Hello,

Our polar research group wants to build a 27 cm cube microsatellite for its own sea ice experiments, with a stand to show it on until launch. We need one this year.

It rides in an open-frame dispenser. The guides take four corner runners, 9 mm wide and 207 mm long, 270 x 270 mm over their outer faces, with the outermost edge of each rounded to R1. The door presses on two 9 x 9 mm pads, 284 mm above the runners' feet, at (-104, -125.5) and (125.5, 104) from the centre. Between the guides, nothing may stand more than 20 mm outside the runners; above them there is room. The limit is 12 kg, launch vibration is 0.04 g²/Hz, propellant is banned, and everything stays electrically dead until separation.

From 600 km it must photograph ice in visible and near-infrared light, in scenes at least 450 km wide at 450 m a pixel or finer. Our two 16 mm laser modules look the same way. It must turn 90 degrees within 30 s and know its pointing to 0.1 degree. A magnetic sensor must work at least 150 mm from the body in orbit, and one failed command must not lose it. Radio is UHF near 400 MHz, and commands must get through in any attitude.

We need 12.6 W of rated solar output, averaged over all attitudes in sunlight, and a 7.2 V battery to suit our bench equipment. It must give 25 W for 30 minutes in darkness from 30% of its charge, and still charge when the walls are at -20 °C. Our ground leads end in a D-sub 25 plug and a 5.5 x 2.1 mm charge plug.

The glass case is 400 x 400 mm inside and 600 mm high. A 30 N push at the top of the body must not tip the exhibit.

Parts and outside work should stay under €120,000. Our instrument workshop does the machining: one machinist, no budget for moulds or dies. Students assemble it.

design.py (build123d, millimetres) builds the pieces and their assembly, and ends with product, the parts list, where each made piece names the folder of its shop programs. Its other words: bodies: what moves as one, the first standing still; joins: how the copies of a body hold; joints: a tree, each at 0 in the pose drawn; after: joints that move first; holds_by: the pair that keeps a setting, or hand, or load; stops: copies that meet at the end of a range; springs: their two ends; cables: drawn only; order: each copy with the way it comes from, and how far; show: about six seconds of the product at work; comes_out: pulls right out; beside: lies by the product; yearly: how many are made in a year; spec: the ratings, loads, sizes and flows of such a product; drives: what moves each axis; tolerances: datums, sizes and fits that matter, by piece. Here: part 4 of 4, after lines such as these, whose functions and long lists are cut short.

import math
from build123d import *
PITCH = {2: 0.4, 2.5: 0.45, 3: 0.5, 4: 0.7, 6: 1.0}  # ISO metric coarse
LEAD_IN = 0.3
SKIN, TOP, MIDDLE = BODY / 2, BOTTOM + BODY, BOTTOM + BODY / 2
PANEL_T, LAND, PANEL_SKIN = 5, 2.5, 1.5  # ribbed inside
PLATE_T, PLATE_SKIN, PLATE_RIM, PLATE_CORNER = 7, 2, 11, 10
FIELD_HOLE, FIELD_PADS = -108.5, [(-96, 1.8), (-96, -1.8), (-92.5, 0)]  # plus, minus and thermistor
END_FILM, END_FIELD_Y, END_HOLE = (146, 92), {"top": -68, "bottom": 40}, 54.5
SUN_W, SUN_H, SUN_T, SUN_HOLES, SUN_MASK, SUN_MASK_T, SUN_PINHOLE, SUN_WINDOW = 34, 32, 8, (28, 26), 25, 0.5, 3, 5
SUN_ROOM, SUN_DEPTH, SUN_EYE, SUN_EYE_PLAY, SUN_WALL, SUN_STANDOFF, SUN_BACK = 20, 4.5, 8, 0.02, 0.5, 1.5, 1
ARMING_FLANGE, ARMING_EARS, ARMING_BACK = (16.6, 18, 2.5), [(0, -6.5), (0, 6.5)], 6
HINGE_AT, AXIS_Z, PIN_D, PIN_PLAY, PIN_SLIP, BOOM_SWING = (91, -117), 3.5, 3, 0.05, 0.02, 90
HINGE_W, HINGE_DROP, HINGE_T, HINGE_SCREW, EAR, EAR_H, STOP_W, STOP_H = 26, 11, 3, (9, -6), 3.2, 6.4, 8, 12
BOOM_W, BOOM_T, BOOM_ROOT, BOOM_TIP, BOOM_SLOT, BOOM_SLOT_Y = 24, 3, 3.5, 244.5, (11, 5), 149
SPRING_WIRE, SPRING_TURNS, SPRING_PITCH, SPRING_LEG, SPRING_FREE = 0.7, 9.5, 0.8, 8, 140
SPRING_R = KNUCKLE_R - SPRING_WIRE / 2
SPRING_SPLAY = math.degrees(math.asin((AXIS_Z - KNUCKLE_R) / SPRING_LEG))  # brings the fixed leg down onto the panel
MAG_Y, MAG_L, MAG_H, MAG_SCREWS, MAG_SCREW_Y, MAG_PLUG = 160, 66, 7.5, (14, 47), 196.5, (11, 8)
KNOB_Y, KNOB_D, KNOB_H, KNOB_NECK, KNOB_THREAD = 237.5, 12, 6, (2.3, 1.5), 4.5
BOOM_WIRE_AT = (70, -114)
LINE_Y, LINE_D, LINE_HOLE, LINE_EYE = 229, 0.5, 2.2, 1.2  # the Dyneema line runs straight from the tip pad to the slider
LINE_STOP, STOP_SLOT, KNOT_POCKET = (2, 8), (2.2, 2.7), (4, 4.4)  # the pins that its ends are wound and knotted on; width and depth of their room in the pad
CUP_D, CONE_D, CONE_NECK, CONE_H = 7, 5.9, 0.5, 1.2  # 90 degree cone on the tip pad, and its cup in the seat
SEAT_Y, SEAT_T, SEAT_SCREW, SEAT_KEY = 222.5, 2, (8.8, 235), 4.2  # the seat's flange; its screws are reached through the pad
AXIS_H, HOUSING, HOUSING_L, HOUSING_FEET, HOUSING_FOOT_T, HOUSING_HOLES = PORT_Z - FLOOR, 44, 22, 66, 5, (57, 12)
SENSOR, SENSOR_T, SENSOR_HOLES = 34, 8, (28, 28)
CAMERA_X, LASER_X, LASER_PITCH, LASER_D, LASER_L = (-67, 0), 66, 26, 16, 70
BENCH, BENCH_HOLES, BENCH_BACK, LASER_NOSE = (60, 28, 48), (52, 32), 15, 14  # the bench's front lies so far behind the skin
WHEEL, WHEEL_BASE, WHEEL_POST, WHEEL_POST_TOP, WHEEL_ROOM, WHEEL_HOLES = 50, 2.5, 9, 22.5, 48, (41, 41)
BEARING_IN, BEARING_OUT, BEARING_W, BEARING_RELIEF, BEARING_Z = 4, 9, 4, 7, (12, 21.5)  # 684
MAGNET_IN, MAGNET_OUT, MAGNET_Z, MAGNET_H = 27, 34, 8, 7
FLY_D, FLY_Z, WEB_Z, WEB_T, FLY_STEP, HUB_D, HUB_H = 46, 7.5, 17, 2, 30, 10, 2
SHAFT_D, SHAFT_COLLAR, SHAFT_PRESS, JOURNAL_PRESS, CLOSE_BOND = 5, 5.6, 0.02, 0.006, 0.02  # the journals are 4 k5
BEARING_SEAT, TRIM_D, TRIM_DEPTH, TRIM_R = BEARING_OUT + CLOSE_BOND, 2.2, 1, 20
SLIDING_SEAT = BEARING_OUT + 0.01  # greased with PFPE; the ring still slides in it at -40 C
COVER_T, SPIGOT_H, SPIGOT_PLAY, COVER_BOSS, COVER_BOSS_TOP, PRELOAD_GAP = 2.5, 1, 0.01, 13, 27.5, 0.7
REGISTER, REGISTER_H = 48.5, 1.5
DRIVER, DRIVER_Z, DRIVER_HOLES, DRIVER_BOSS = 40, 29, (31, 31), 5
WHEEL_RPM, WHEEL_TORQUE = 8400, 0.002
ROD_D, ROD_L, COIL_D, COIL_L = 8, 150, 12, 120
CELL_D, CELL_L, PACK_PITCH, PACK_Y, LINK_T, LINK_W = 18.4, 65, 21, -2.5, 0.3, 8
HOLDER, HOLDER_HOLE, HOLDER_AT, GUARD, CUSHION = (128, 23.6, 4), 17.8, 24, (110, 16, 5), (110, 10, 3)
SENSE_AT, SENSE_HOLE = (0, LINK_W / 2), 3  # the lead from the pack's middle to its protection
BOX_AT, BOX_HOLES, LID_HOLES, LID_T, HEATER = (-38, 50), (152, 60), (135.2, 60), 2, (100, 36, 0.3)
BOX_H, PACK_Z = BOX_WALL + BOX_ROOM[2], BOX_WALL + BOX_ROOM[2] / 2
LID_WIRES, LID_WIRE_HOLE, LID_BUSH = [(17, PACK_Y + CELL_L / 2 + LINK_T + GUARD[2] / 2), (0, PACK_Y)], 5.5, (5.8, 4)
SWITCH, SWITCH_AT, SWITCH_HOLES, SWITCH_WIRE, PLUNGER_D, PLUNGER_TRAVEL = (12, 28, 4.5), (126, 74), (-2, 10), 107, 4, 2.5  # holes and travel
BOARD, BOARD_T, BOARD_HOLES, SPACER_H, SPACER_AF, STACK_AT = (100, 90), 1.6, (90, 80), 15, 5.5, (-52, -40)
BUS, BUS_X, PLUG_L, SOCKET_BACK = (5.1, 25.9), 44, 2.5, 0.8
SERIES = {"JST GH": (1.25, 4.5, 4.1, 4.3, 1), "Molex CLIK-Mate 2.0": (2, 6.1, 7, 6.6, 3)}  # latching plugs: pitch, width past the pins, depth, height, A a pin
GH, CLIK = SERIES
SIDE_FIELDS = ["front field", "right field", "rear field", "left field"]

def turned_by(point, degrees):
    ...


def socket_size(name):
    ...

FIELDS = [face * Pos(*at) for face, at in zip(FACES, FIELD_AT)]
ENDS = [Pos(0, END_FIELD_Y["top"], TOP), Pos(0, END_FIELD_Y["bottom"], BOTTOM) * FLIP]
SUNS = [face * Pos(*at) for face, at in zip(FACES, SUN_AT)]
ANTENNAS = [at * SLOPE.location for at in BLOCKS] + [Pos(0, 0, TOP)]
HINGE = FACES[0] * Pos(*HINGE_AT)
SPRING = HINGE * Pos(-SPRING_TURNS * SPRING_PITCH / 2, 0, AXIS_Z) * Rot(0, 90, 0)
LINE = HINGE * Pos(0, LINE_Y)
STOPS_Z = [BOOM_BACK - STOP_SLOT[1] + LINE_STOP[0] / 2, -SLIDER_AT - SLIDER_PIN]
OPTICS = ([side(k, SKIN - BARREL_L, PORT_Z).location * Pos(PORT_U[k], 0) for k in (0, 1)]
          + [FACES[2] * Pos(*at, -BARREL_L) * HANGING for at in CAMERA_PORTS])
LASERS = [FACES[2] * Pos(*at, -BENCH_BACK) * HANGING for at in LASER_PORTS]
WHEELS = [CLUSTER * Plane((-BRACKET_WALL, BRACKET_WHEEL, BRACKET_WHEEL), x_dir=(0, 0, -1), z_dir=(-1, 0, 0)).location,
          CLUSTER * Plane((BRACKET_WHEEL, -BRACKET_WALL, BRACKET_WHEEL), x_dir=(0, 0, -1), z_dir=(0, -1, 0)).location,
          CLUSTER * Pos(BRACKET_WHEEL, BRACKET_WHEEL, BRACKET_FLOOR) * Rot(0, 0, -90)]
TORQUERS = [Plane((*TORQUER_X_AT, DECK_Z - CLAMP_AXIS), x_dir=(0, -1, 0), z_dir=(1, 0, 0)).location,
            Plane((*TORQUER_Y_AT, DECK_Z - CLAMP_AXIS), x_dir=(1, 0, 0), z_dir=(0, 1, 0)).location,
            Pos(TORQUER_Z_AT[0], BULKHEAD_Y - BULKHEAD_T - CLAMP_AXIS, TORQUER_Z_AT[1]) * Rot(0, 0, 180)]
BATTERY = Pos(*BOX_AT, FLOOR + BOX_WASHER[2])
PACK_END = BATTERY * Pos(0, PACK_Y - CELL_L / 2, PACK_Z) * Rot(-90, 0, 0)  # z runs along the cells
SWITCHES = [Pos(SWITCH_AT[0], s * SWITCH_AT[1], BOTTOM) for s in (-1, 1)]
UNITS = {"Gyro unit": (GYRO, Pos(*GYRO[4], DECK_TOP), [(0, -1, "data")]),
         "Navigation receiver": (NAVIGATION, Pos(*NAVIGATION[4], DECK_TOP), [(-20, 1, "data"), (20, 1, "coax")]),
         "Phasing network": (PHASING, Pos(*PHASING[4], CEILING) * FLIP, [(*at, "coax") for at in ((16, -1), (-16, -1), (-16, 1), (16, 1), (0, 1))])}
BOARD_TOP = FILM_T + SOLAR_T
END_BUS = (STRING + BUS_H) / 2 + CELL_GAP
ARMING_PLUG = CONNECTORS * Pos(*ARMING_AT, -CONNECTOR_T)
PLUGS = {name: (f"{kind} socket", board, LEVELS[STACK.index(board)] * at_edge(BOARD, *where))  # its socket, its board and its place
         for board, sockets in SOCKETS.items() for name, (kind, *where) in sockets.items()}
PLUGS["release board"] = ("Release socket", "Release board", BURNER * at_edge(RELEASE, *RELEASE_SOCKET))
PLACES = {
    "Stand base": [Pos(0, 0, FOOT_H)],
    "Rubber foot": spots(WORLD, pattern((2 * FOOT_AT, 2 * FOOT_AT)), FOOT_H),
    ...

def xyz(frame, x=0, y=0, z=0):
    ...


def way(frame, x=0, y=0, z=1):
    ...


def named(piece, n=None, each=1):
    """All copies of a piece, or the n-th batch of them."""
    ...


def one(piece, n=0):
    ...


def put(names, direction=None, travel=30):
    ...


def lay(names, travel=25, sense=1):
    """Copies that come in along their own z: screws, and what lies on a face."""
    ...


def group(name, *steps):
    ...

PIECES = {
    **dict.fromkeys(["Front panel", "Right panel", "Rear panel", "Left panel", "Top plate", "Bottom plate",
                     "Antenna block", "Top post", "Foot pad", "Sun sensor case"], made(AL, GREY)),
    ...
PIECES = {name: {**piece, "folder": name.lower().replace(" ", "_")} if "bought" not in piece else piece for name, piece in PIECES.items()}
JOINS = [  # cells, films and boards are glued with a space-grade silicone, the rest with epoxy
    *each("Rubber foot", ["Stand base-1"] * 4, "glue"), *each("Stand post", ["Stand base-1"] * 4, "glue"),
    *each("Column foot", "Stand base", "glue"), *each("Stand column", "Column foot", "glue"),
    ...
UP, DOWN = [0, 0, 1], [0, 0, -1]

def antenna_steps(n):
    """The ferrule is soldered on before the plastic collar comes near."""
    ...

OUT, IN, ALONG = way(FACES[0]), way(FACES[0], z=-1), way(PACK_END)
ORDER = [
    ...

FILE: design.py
    # On the bench the line is tied to the slider's pin, led through both coils, the cup and the pad, and tied to the pad's pin; the screw then squeezes
    # the spring to its length. After a firing, two screws free the cartridge and two the pad: no wall comes off.
    group("release", put("Release seat-1"),
          group("slider", put("Line slider-1"), lay("Line stop-2")), put("@slider", UP),
          lay("Line spring-1"), lay("Line spring washer-1"), lay("Line spring screw-1", 45),
          group("cutter", put("Release board-1"), lay([named("Release socket")[-1], *named("Burn coil")])), put("@cutter", UP), lay(named("Release board screw")),
          put("Boom tip pad-1", OUT), put("Line stop-1", OUT)),
    put("@release", OUT, 90), lay(named("Release seat screw")),
    group("boom", put("Boom-1"), put("Hinge leaf-1", IN), lay(named("Boom screw")), lay("Magnetometer-1"), lay("Magnetometer case-1"),
          lay(named("Magnetometer screw")), put("Hinge spring-1", IN), put("Hinge base-1", DOWN), lay("Hinge pin-1", 35, -1), put("Hinge clip-1", OUT)),
    # The hinge is screwed tight last, with the cone in its cup.
    put("@boom", OUT), lay(named("Tip pad screw")), lay("Lock screw-1"), lay(named("Hinge screw")),
    *[step for n in range(5) for step in antenna_steps(n)],
    group("stand", put("Stand base-1"), put(named("Rubber foot"), DOWN), put(named("Stand post") + ["Column foot-1"], UP), put("Stand column-1", UP)),
    put("@stand", DOWN), put("Tie washer-1", DOWN), lay("Tie screw-1", 90), put("Placard-1", OUT),
]

# ---------------------------------------------------------------- harness
BEND = 3.7  # bend radius, in diameters
# Laced bundles of thin-wall ETFE wire. CLIK-Mate contacts take AWG 22 to 26, and GH contacts AWG 26 to 30.
CORE_22 = 1.1  # over its insulation; in a bundle, in vacuum, it is allowed 2.5 A
PACK_LEAD, FIELD_LEAD, PAIR = 3.4, 2.4, CORE_22  # AWG 22: six cores, two to each pole; three cores; a flat pair, by its thickness
MANY, SIGNAL, THIN, COAX = 2.2, 1.6, 1.4, 1.8  # up to eight cores of AWG 28, for 1 A each; four of AWG 28 or two of AWG 26; four of AWG 30; RG178
RIBBON = 0.7  # a motor's eight cores of AWG 28, bonded side by side, by their thickness: they pass more than 3 under the flywheel
LYING = 2.6  # the highest corner of an end field's lead: it stays 2 above the rails' feet


def tail(frame, d, *points, out=(0, 0, -1), past=0):
    """A lead's first corners from its terminal, in a piece's frame; it then runs on `out`, past a wall, far enough to bend."""
    points = [*points, Vector(points[-1]) + Vector(out) * (past + math.ceil(BEND * d))]
    return [(frame * Pos(p)).position for p in points]


def plug(frame, d, socket):
    return tail(frame, d, (0, -PLUG_L, socket_size(socket)[2] / 2), out=(0, -1, 0))


def board_plug(name, d, pin=0):
    socket, _, at = PLUGS[name]
    return plug(at * Pos(pin, 0), d, socket)


def loop(frame, pad):
    """One core of a side field's lead: from its pad, where silicone stakes it, over and down into the bush; there the three are laced together."""
    high = BOARD_TOP + (BEND + bool(pad[1]) / 2) * CORE_22  # the outer two arch over the middle one
    hole = tuple(Vector(FIELD_HOLE, 0) + Vector(*turned_by((0.6 * CORE_22, 0), math.copysign(120, pad[1]) if pad[1] else 0)))[:2]
    corners = local(frame, (*pad, BOARD_TOP), (*pad, high), (*hole, high), (*hole, 0))
    return {"d": CORE_22, "finish": ORANGE, "through": rounded("frame", CORE_22, corners)}


def unit_port(name, n, d):
    ((_, depth, high), *_), at, ports = UNITS[name]
    x, sense, _ = ports[n]
    return tail(at, d, (x, sense * (depth / 2 + PLUG_L), high / 2), out=(0, sense, 0))


def rounded(body, d, corners):
    """Points and directions along straight runs that are joined by arcs."""
    runs = [(b - a).normalized() for a, b in zip(corners, corners[1:])]
    through = [(corners[0], runs[0])]
    for corner, before, after in zip(corners[1:], runs, runs[1:]):
        reach = BEND * d * math.tan(math.radians(before.get_angle(after)) / 2)
        if reach > 0.01:
            through += [(corner - before * reach, before), (corner + after * reach, after)]
    through.append((corners[-1], runs[-1]))
    through = [p for p, q in zip(through, through[1:]) if (p[0] - q[0]).length > 1] + through[-1:]
    return [[body, [round(v, 2) for v in at], [round(v, 3) for v in along]] for at, along in through]


def lead(name, moves, before=()):
    """Moves run along one axis each: "z200" to that height, a bare "z" to the height of the far end; "x,z" is a slanted run."""
    d, finish, start, end = LEADS[name]
    corners = list(start)
    for move in moves.split():
        point = list(corners[-1])
        for word in move.split(","):
            axis = "xyz".index(word[0])
            point[axis] = float(word[1:]) if word[1:] else tuple(end[-1])[axis]
        corners.append(Vector(point))
    corners += end[::-1]
    corners = [p for p, q in zip(corners, corners[1:]) if (p - q).length > 0.05] + corners[-1:]
    return {"d": d, "finish": finish, "through": [*before, *rounded("frame", d, corners)]}


def local(frame, *points):
    return [(frame * Pos(p)).position for p in points]


WHITE, ORANGE, RED, BROWN = "white plastic", "#d98a1a plastic", "red plastic", "#9a6a40 plastic"
BESIDE_HINGE, UNDER_BODY = HINGE_W / 2 + 2, -19
BOOM_WIRE = (BOOM_WIRE_AT[0] - HINGE_AT[0], UNDER_BODY, -SKIN - BOOM_WIRE_AT[1])
TERMINALS = {
    **{name: (FIELD_LEAD, ORANGE, tail(at, FIELD_LEAD, (FIELD_HOLE, 0, 0), past=PANEL_T + 1)) for name, at in zip(SIDE_FIELDS, FIELDS)},
    **{f"{face} field": (PAIR, ORANGE, tail(at, PAIR, (0, END_BUS, BOARD_TOP + PAIR / 2), (0, END_HOLE, LYING), (0, END_HOLE, -PLATE_T), past=1))
       for face, at in zip(["top", "bottom"], ENDS)},
    "battery": (PACK_LEAD, RED, tail(BATTERY, PACK_LEAD, (*LID_WIRES[0], PACK_Z + GUARD[1] / 2), out=(0, 0, 1), past=7)),
    "heater": (SIGNAL, RED, tail(PLACES["Battery heater"][0], SIGNAL, (0, 0, HEATER[2]), out=(0, 0, 1), past=6)),
    **{f"switch {n + 1}": (THIN, WHITE, tail(at, THIN, (-SWITCH[0] / 2, 0, -3), (SWITCH_WIRE - SWITCH_AT[0], 0, -3), out=(0, 0, 1), past=PLATE_T + 4))
       for n, at in enumerate(SWITCHES)},
    "charge jack": (SIGNAL, RED, tail(PLACES["Charge jack"][0], SIGNAL, (0, 0, -13))),
    "arming plug": (SIGNAL, WHITE, tail(ARMING_PLUG, SIGNAL, (0, 0, -ARMING_BACK))),
    "test": (MANY, WHITE, tail(PLACES["Test connector"][0], MANY, (0, 0, -12))),
    "release": (SIGNAL, RED, board_plug("release board", SIGNAL)),
    **{f"wheel {axis}": (SIGNAL, WHITE, plug(at, SIGNAL, "Wheel socket")) for axis, at in zip("xyz", PLACES["Wheel socket"])},
    "gyro": (SIGNAL, WHITE, unit_port("Gyro unit", 0, SIGNAL)),
    "navigation": (SIGNAL, WHITE, unit_port("Navigation receiver", 0, SIGNAL)),
    "magnetometer": (THIN, WHITE, tail(HINGE, THIN, (BESIDE_HINGE, -9, AXIS_Z), (BESIDE_HINGE, UNDER_BODY, AXIS_Z), (*BOOM_WIRE[:2], AXIS_Z), BOOM_WIRE,
                                       out=(0, 1, 0), past=PLATE_T + 5)),
    **{f"sun {k + 1}": (THIN, WHITE, tail(at, THIN, (0, 0, SUN_BACK), past=PANEL_T + SUN_BACK + 1)) for k, at in enumerate(SUNS)},
    **{name: (SIGNAL, WHITE, tail(at, SIGNAL, (0, 0, -HOUSING_L - SENSOR_T - PLUG_L))) for name, at in zip(["tracker 1", "tracker 2", "camera 1", "camera 2"], OPTICS)},
    **{f"laser {n + 1}": (MANY, RED, tail(at, MANY, (0, 0, LASER_NOSE - LASER_L))) for n, at in enumerate(LASERS)},
}
RECEIVER, TRANSMITTER = (tail(at, COAX, (0, -6, 2), out=(0, -1, 0)) for at in PLACES["Coax socket"])
LEADS = {
    **{name: (d, finish, start, board_plug(name, d)) for name, (d, finish, start) in TERMINALS.items()},
    **{f"torquer {axis}{pole}": (THIN, finish, tail(at, THIN, (COIL_D / 2, 0, inset - COIL_L / 2), out=(1, 0, 0)), board_plug(f"torquer {axis}", THIN, pin * SERIES[GH][0]))
       for axis, at in zip("xyz", TORQUERS) for pole, finish, inset, pin in (("+", RED, 8, -1), ("-", WHITE, 14, 1))},
    **{f"corner antenna {k + 1}": (COAX, BROWN, tail(Location(), COAX, *local(at, (0, 0, -4), (0, 0, -46)), past=3), unit_port("Phasing network", k, COAX))
       for k, at in enumerate(ANTENNAS[:4])},
    "uplink": (COAX, BROWN, unit_port("Phasing network", 4, COAX), RECEIVER),
    "downlink": (COAX, BROWN, tail(ANTENNAS[4], COAX, (0, 0, -4), past=4), TRANSMITTER),
    "patch": (COAX, BROWN, tail(PLACES["Patch antenna"][0], COAX, (0, 0, 0), past=PANEL_T + 1), unit_port("Navigation receiver", 1, COAX)),
}
ALONG_BOOM = rounded("boom", THIN, local(HINGE, (0, MAG_Y + 2.5, 11), (0, BOOM_SLOT_Y + 2.2, 11), (0, BOOM_SLOT_Y - 2.2, AXIS_Z + 0.5), (0, 40, AXIS_Z + 0.5),
                                         (BESIDE_HINGE, 20, AXIS_Z), (BESIDE_HINGE, 9, AXIS_Z)))
MOTOR_PLUG_Z, MOTOR_LOOP = DRIVER_Z + BOARD_T + socket_size("Motor socket")[2] / 2, WHEEL / 2 + 6
MOTOR_LEAD = [(12.5, 0, WHEEL_BASE + 1.4), (MOTOR_LOOP, 0, WHEEL_BASE + 1.4), (MOTOR_LOOP, 0, MOTOR_PLUG_Z), (DRIVER / 2 + PLUG_L, 0, MOTOR_PLUG_Z)]
LINE_ENDS = {"frame": local(LINE, (0, 0, STOPS_Z[1] + LINE_STOP[0] / 2), (0, 0, SEAT_T - CONE_NECK - CONE_H)),
             "boom": local(LINE, (0, 0, STOPS_Z[0] - LINE_STOP[0] / 2), (0, 0, SEAT_T - CONE_NECK - CONE_H))}

# Rails: SOLAR, 4.8 V 2.2 A from a side field, is stepped up to 8.16 V; 9.6 V 0.44 A from an end field and "charge jack", 9 to 10 V, pass a charger of 8.1 V 0.5 A.
#   All charge reaches the pack through a switch that stays open unless comparators find the pack's thermistor between 1 and 45 C. They need no bus,
#   the controller can only open the switch, and the fields then still feed bus and heater.
#   BATTERY, 7.2 V 7.8 Ah, passes a 6 A fuse and three switches to BUS, 4.7 A peak at 6 V, 2.35 A a core; a sense lead joins the pack's middle to its protection.
#   A converter of 5 A, which a watchdog cuts and drains, makes 5 V, 4.5 A peak, and each board its own 3.3 V.
# Stop circuit: "arming plug", "switch 1" and "switch 2" each work a switch of their own in the battery's line; any one open leaves every drive dead.
#   A P-channel transistor behind each of the six field sockets keeps the cells off charger and bus. Its gate is tied to the cells' side,
#   and is drawn low, through a diode, only when both separation switches are released.
#   Once in orbit, the controller bridges the two separation switches.
# Each unit on 5 V has a fuse and a switch of its own, on the board that reads it.
# Wheels: 5 V 0.6 A peak each, from the attitude board by "wheel x/y/z" to the three bridges on the wheel board;
#   phases and Hall sensors reach the stator by its eight-core lead. They have no brakes. An ideal diode keeps a coasting wheel from feeding the 5 V.
# Torquers: 5 V 60 mA each, from H bridges on the attitude board by "torquer x/y/z", + and -. "gyro" and "magnetometer" end there too.
# The computer board reads "tracker 1/2", "sun 1-4", "navigation" (fed by "patch") and "test".
# The camera board switches and reads "camera 1/2"; the laser board drives "laser 1/2": a current sink of 0.3 A and a cooler bridge of 0.4 A each.
# The power board fuses and switches "heater" and "release", 0.5 A to either burn coil.
# Radio: "corner antenna 1-4", cut to one length within 1 mm, to the phasing network and "uplink" to the receiver; "downlink" from the transmitter to the middle whip.
#   The transmitter gives 1 W through a low-pass filter and takes 5 V 0.7 A; it and the lasers never run together.
# Each lead is drawn as one round bundle; the lacing and the spots of glue that hold it to the walls are left out
CABLES = [
    lead("front field", "z x,y"),
    lead("right field", "x-119 y z x"),
    lead("rear field", "z212 x-110 z178 y x,z"),
    lead("left field", "z289 y67 z y x"),
    *[loop(field, pad) for field in FIELDS for pad in FIELD_PADS],
    lead("top field", "y-80 x y-96 z y"),
    lead("bottom field", "x-50 y-124 z x y"),
    lead("battery", "z146 y-124.5 z y"),
    lead("heater", "y-124 z176 x-50 y x z"),
    lead("switch 1", "z152 x y-124 z y"),
    lead("switch 2", "x90 y-124 z x y"),
    lead("charge jack", "y-88 z218 x y z"),
    lead("arming plug", "y x-124 z x"),
    lead("test", "x-16 z296 y x z"),
    lead("release", "y-50 z296 y-112 x-70 z238 x y z"),
    lead("wheel x", "x70 y-96 z x y"),
    lead("wheel y", "x0 z y14 x y"),
    lead("wheel z", "z194 x z y"),
    lead("gyro", "y58 x-38 z x y"),
    lead("navigation", "z192 x20 y34 x-24 z y x"),
    lead("magnetometer", "z162 x-4 z176 x-40 y-102 z x y", ALONG_BOOM),
    lead("sun 1", "y-114 x-124 y z x"),
    lead("sun 2", "z150 y x-124 z x"),
    lead("sun 3", "z198 y x z"),
    lead("sun 4", "z96 y-111 z244 y z x"),
    lead("tracker 1", "z162 y-114 z174 x y-102 z y"),
    lead("tracker 2", "x20 y-118 z y x"),
    lead("camera 1", "z262 y30 z y"),
    lead("camera 2", "z262 y30 x z y"),
    lead("laser 1", "z x18 y34 x y"),
    lead("laser 2", "z x112 y x"),
    lead("torquer x+", "y76 x-124 z174 y58 x-54 z y x"),
    lead("torquer x-", "y74 x-124 y58 z x y"),
    lead("torquer y+", "x-62 y-124 z174 x y z"),
    lead("torquer y-", "z146 x-86 z162 y x-112 z174 x z"),
    lead("torquer z+", "x60 z174 x y z"),
    lead("torquer z-", "x58 z178 x y z"),
    lead("corner antenna 1", "x124 z315 y-29 z y30 x y"),
    lead("corner antenna 2", "z270 x-82 y36 x z y"),
    lead("corner antenna 3", "z250 y z304 x z"),
    lead("corner antenna 4", "z267 y-121 x13 z287 x z y"),
    lead("uplink", "y-58 x6 y-8 x z y"),
    lead("downlink", "x-124 z y x"),
    lead("patch", "y-50 z110 y96 z140 x14 y119.5 z x y"),
    *[{"d": RIBBON, "finish": "black plastic", "through": rounded("frame", RIBBON, local(at, *MOTOR_LEAD))} for at in WHEELS],
    {"d": 1, "finish": "blue plastic", "through": rounded("frame", 1, local(PACK_END, (*SENSE_AT, 0), (*SENSE_AT, CELL_L + LINK_T)))},
    # The hold-down line takes three turns round each pin and ends in a Palomar knot. It is one length until a coil melts it,
    # and is drawn as the two ends that are left, without turns and knots
    *[{"d": LINE_D, "finish": "white nylon", "through": rounded(body, LINE_D, ends)} for body, ends in LINE_ENDS.items()],
]

AXES = ["wheel x", "wheel y", "wheel z"]
LOCK_AWAY = 85  # clear of the boom's sweep
UNLOCKED = 360 * LOCK_AWAY / PITCH[3]  # the thread lets go after nine turns; the rest is the hand that takes the screw away
SPRING_TIP = Rot(0, 0, -SPRING_SPLAY) * Pos(SPRING_R, SPRING_LEG, SPRING_TURNS * SPRING_PITCH)

TOLERANCES = {  # each bearing seat runs true to the register between frame and cover
    "Wheel frame": {"general": "ISO 2768-fK", "datums": [[WHEEL / 2 - 2, WHEEL / 2 - 7, WHEEL_POST_TOP], [*turned_by((REGISTER / 2, 0), 45), WHEEL_POST_TOP - SPIGOT_H / 2]],
                    "features": [{"at": [0, 0, WHEEL_POST_TOP - SPIGOT_H / 2], "d": REGISTER, "size": "H6"},
                                 {"at": [0, 0, BEARING_Z[0] + BEARING_W / 2], "d": BEARING_SEAT, "size": "H6", "position": 0.012, "ra": 0.8}]},
    "Wheel cover": {"general": "ISO 2768-fK", "datums": [[WHEEL / 2 - 2, WHEEL / 2 - 7, WHEEL_POST_TOP], [(REGISTER - SPIGOT_PLAY) / 2, 0, WHEEL_POST_TOP - SPIGOT_H / 2]],
                    "features": [{"at": [0, 0, WHEEL_POST_TOP - SPIGOT_H / 2], "d": REGISTER - SPIGOT_PLAY, "size": "h6"},
                                 {"at": [0, 0, BEARING_Z[1] + BEARING_W / 2], "d": SLIDING_SEAT, "size": "H6", "position": 0.025, "ra": 0.8}]},
    "Wheel shaft": {"general": "ISO 2768-fK", "datums": [[SHAFT_COLLAR / 2 - LEAD_IN, 0, BEARING_Z[0] + BEARING_W]],
                    "features": [{"at": [0, 0, z + BEARING_W / 2], "d": BEARING_IN + JOURNAL_PRESS, "size": "h5", "ra": 0.2} for z in BEARING_Z]},
    "Flywheel": {"general": "ISO 2768-fK", "datums": [[SHAFT_COLLAR, 0, WEB_Z], [SHAFT_D / 2, 0, WEB_Z + WEB_T]],
                 "features": [{"at": [0, 0, MAGNET_Z + MAGNET_H / 2], "d": MAGNET_OUT, "size": "H7", "position": 0.02}]},
    "Sun sensor case": {"general": "ISO 2768-fK", "datums": [[SUN_ROOM / 2 + 1, 0, 0], [SUN_EYE / 2, 0, SUN_DEPTH + 1]],
                        "features": [{"at": [0, 0, SUN_T - SUN_WALL / 2], "d": SUN_PINHOLE, "position": 0.05}]},
    # Each rail is set in a fixture, and its two dowel holes are reamed through it and the plate
    "together": [["Bottom plate", "Rail"], ["Bottom plate", "Mirrored rail"]],
}
product = {
    "name": "Cube microsatellite",
    "yearly": 1,
    "pieces": PIECES,
    "bodies": {
        "frame": ["Bottom plate-1"],
        **{f"{axis} rotor": [one("Flywheel", n), one("Wheel shaft", n), one("Wheel magnet ring", n), *named("Bearing inner ring", n, 2)] for n, axis in enumerate(AXES)},
        "boom": ["Boom-1", "Hinge leaf-1", "Boom tip pad-1", "Magnetometer case-1", "Magnetometer-1", *named("Boom screw"), *named("Tip pad screw"),
                 *named("Magnetometer screw"), "Line stop-1"],
        "lock screw": ["Lock screw-1"],
        **{f"plunger {n + 1}": [one("Switch plunger", n)] for n in (0, 1)},
    },
    "joins": JOINS,
    "joints": [
        *[{"name": axis, "type": "hinge", "on": "frame", "moves": f"{axis} rotor", "at": xyz(at, z=WEB_Z), "axis": way(at)} for axis, at in zip(AXES, WHEELS)],
        {"name": "boom", "type": "hinge", "on": "frame", "moves": "boom", "at": xyz(HINGE, z=AXIS_Z), "axis": [1, 0, 0], "range": [0, BOOM_SWING],
         "after": {"lock": UNLOCKED}, "holds_by": ["Lock screw-1", "Boom-1"]},
        {"name": "lock", "type": "screw", "on": "frame", "moves": "lock screw", "at": xyz(HINGE, 0, KNOB_Y), "axis": OUT, "pitch": PITCH[3], "range": [0, UNLOCKED],
         "comes_out": True},
        # Each plunger is pushed out by the spring in its switch
        *[{"name": f"separation {n + 1}", "type": "slide", "on": "frame", "moves": f"plunger {n + 1}", "at": xyz(at, z=-SWITCH[2]), "axis": UP,
           "range": [0, PLUNGER_TRAVEL], "holds_by": [one("Separation switch", n), one("Switch plunger", n)]} for n, at in enumerate(SWITCHES)],
    ],
    "stops": [{"joint": "boom", "at": BOOM_SWING, "between": ["Boom-1", "Hinge base-1"]}, {"joint": "boom", "at": 0, "between": ["Boom tip pad-1", "Release seat-1"]}],
    "springs": [{"copy": "Hinge spring-1", "from": ["frame", xyz(SPRING * SPRING_TIP)], "to": ["boom", xyz(SPRING, -SPRING_R, SPRING_LEG)]}],
    "drives": [{"joint": axis, "by": [one("Wheel stator", n), one("Wheel magnet ring", n)], "rated": WHEEL_TORQUE, "peak": 1.5 * WHEEL_TORQUE,
                "speed": 6 * WHEEL_RPM, "brake": False} for n, axis in enumerate(AXES)],
    "cables": CABLES,
    "order": ORDER,
    "beside": ["Placard-1"],
    "show": [{"move": {"lock": UNLOCKED}, "seconds": 1}, {"move": {"boom": BOOM_SWING}, "seconds": 1.5},
             *[{"move": {axis: 720}, "seconds": 0.7} for axis in AXES], {"move": dict.fromkeys(AXES, 2160), "seconds": 1.5, "steady": True}],
    # 10.1 kg for the satellite, and 2.1 kg, an estimate, for its stand.
    "spec": {"grams": 12200, "volts": 7.2, "watts": 12.6, "hot": {"Battery heater-1": 30}, "g2_per_hz": 0.04},
    "tolerances": TOLERANCES,
}
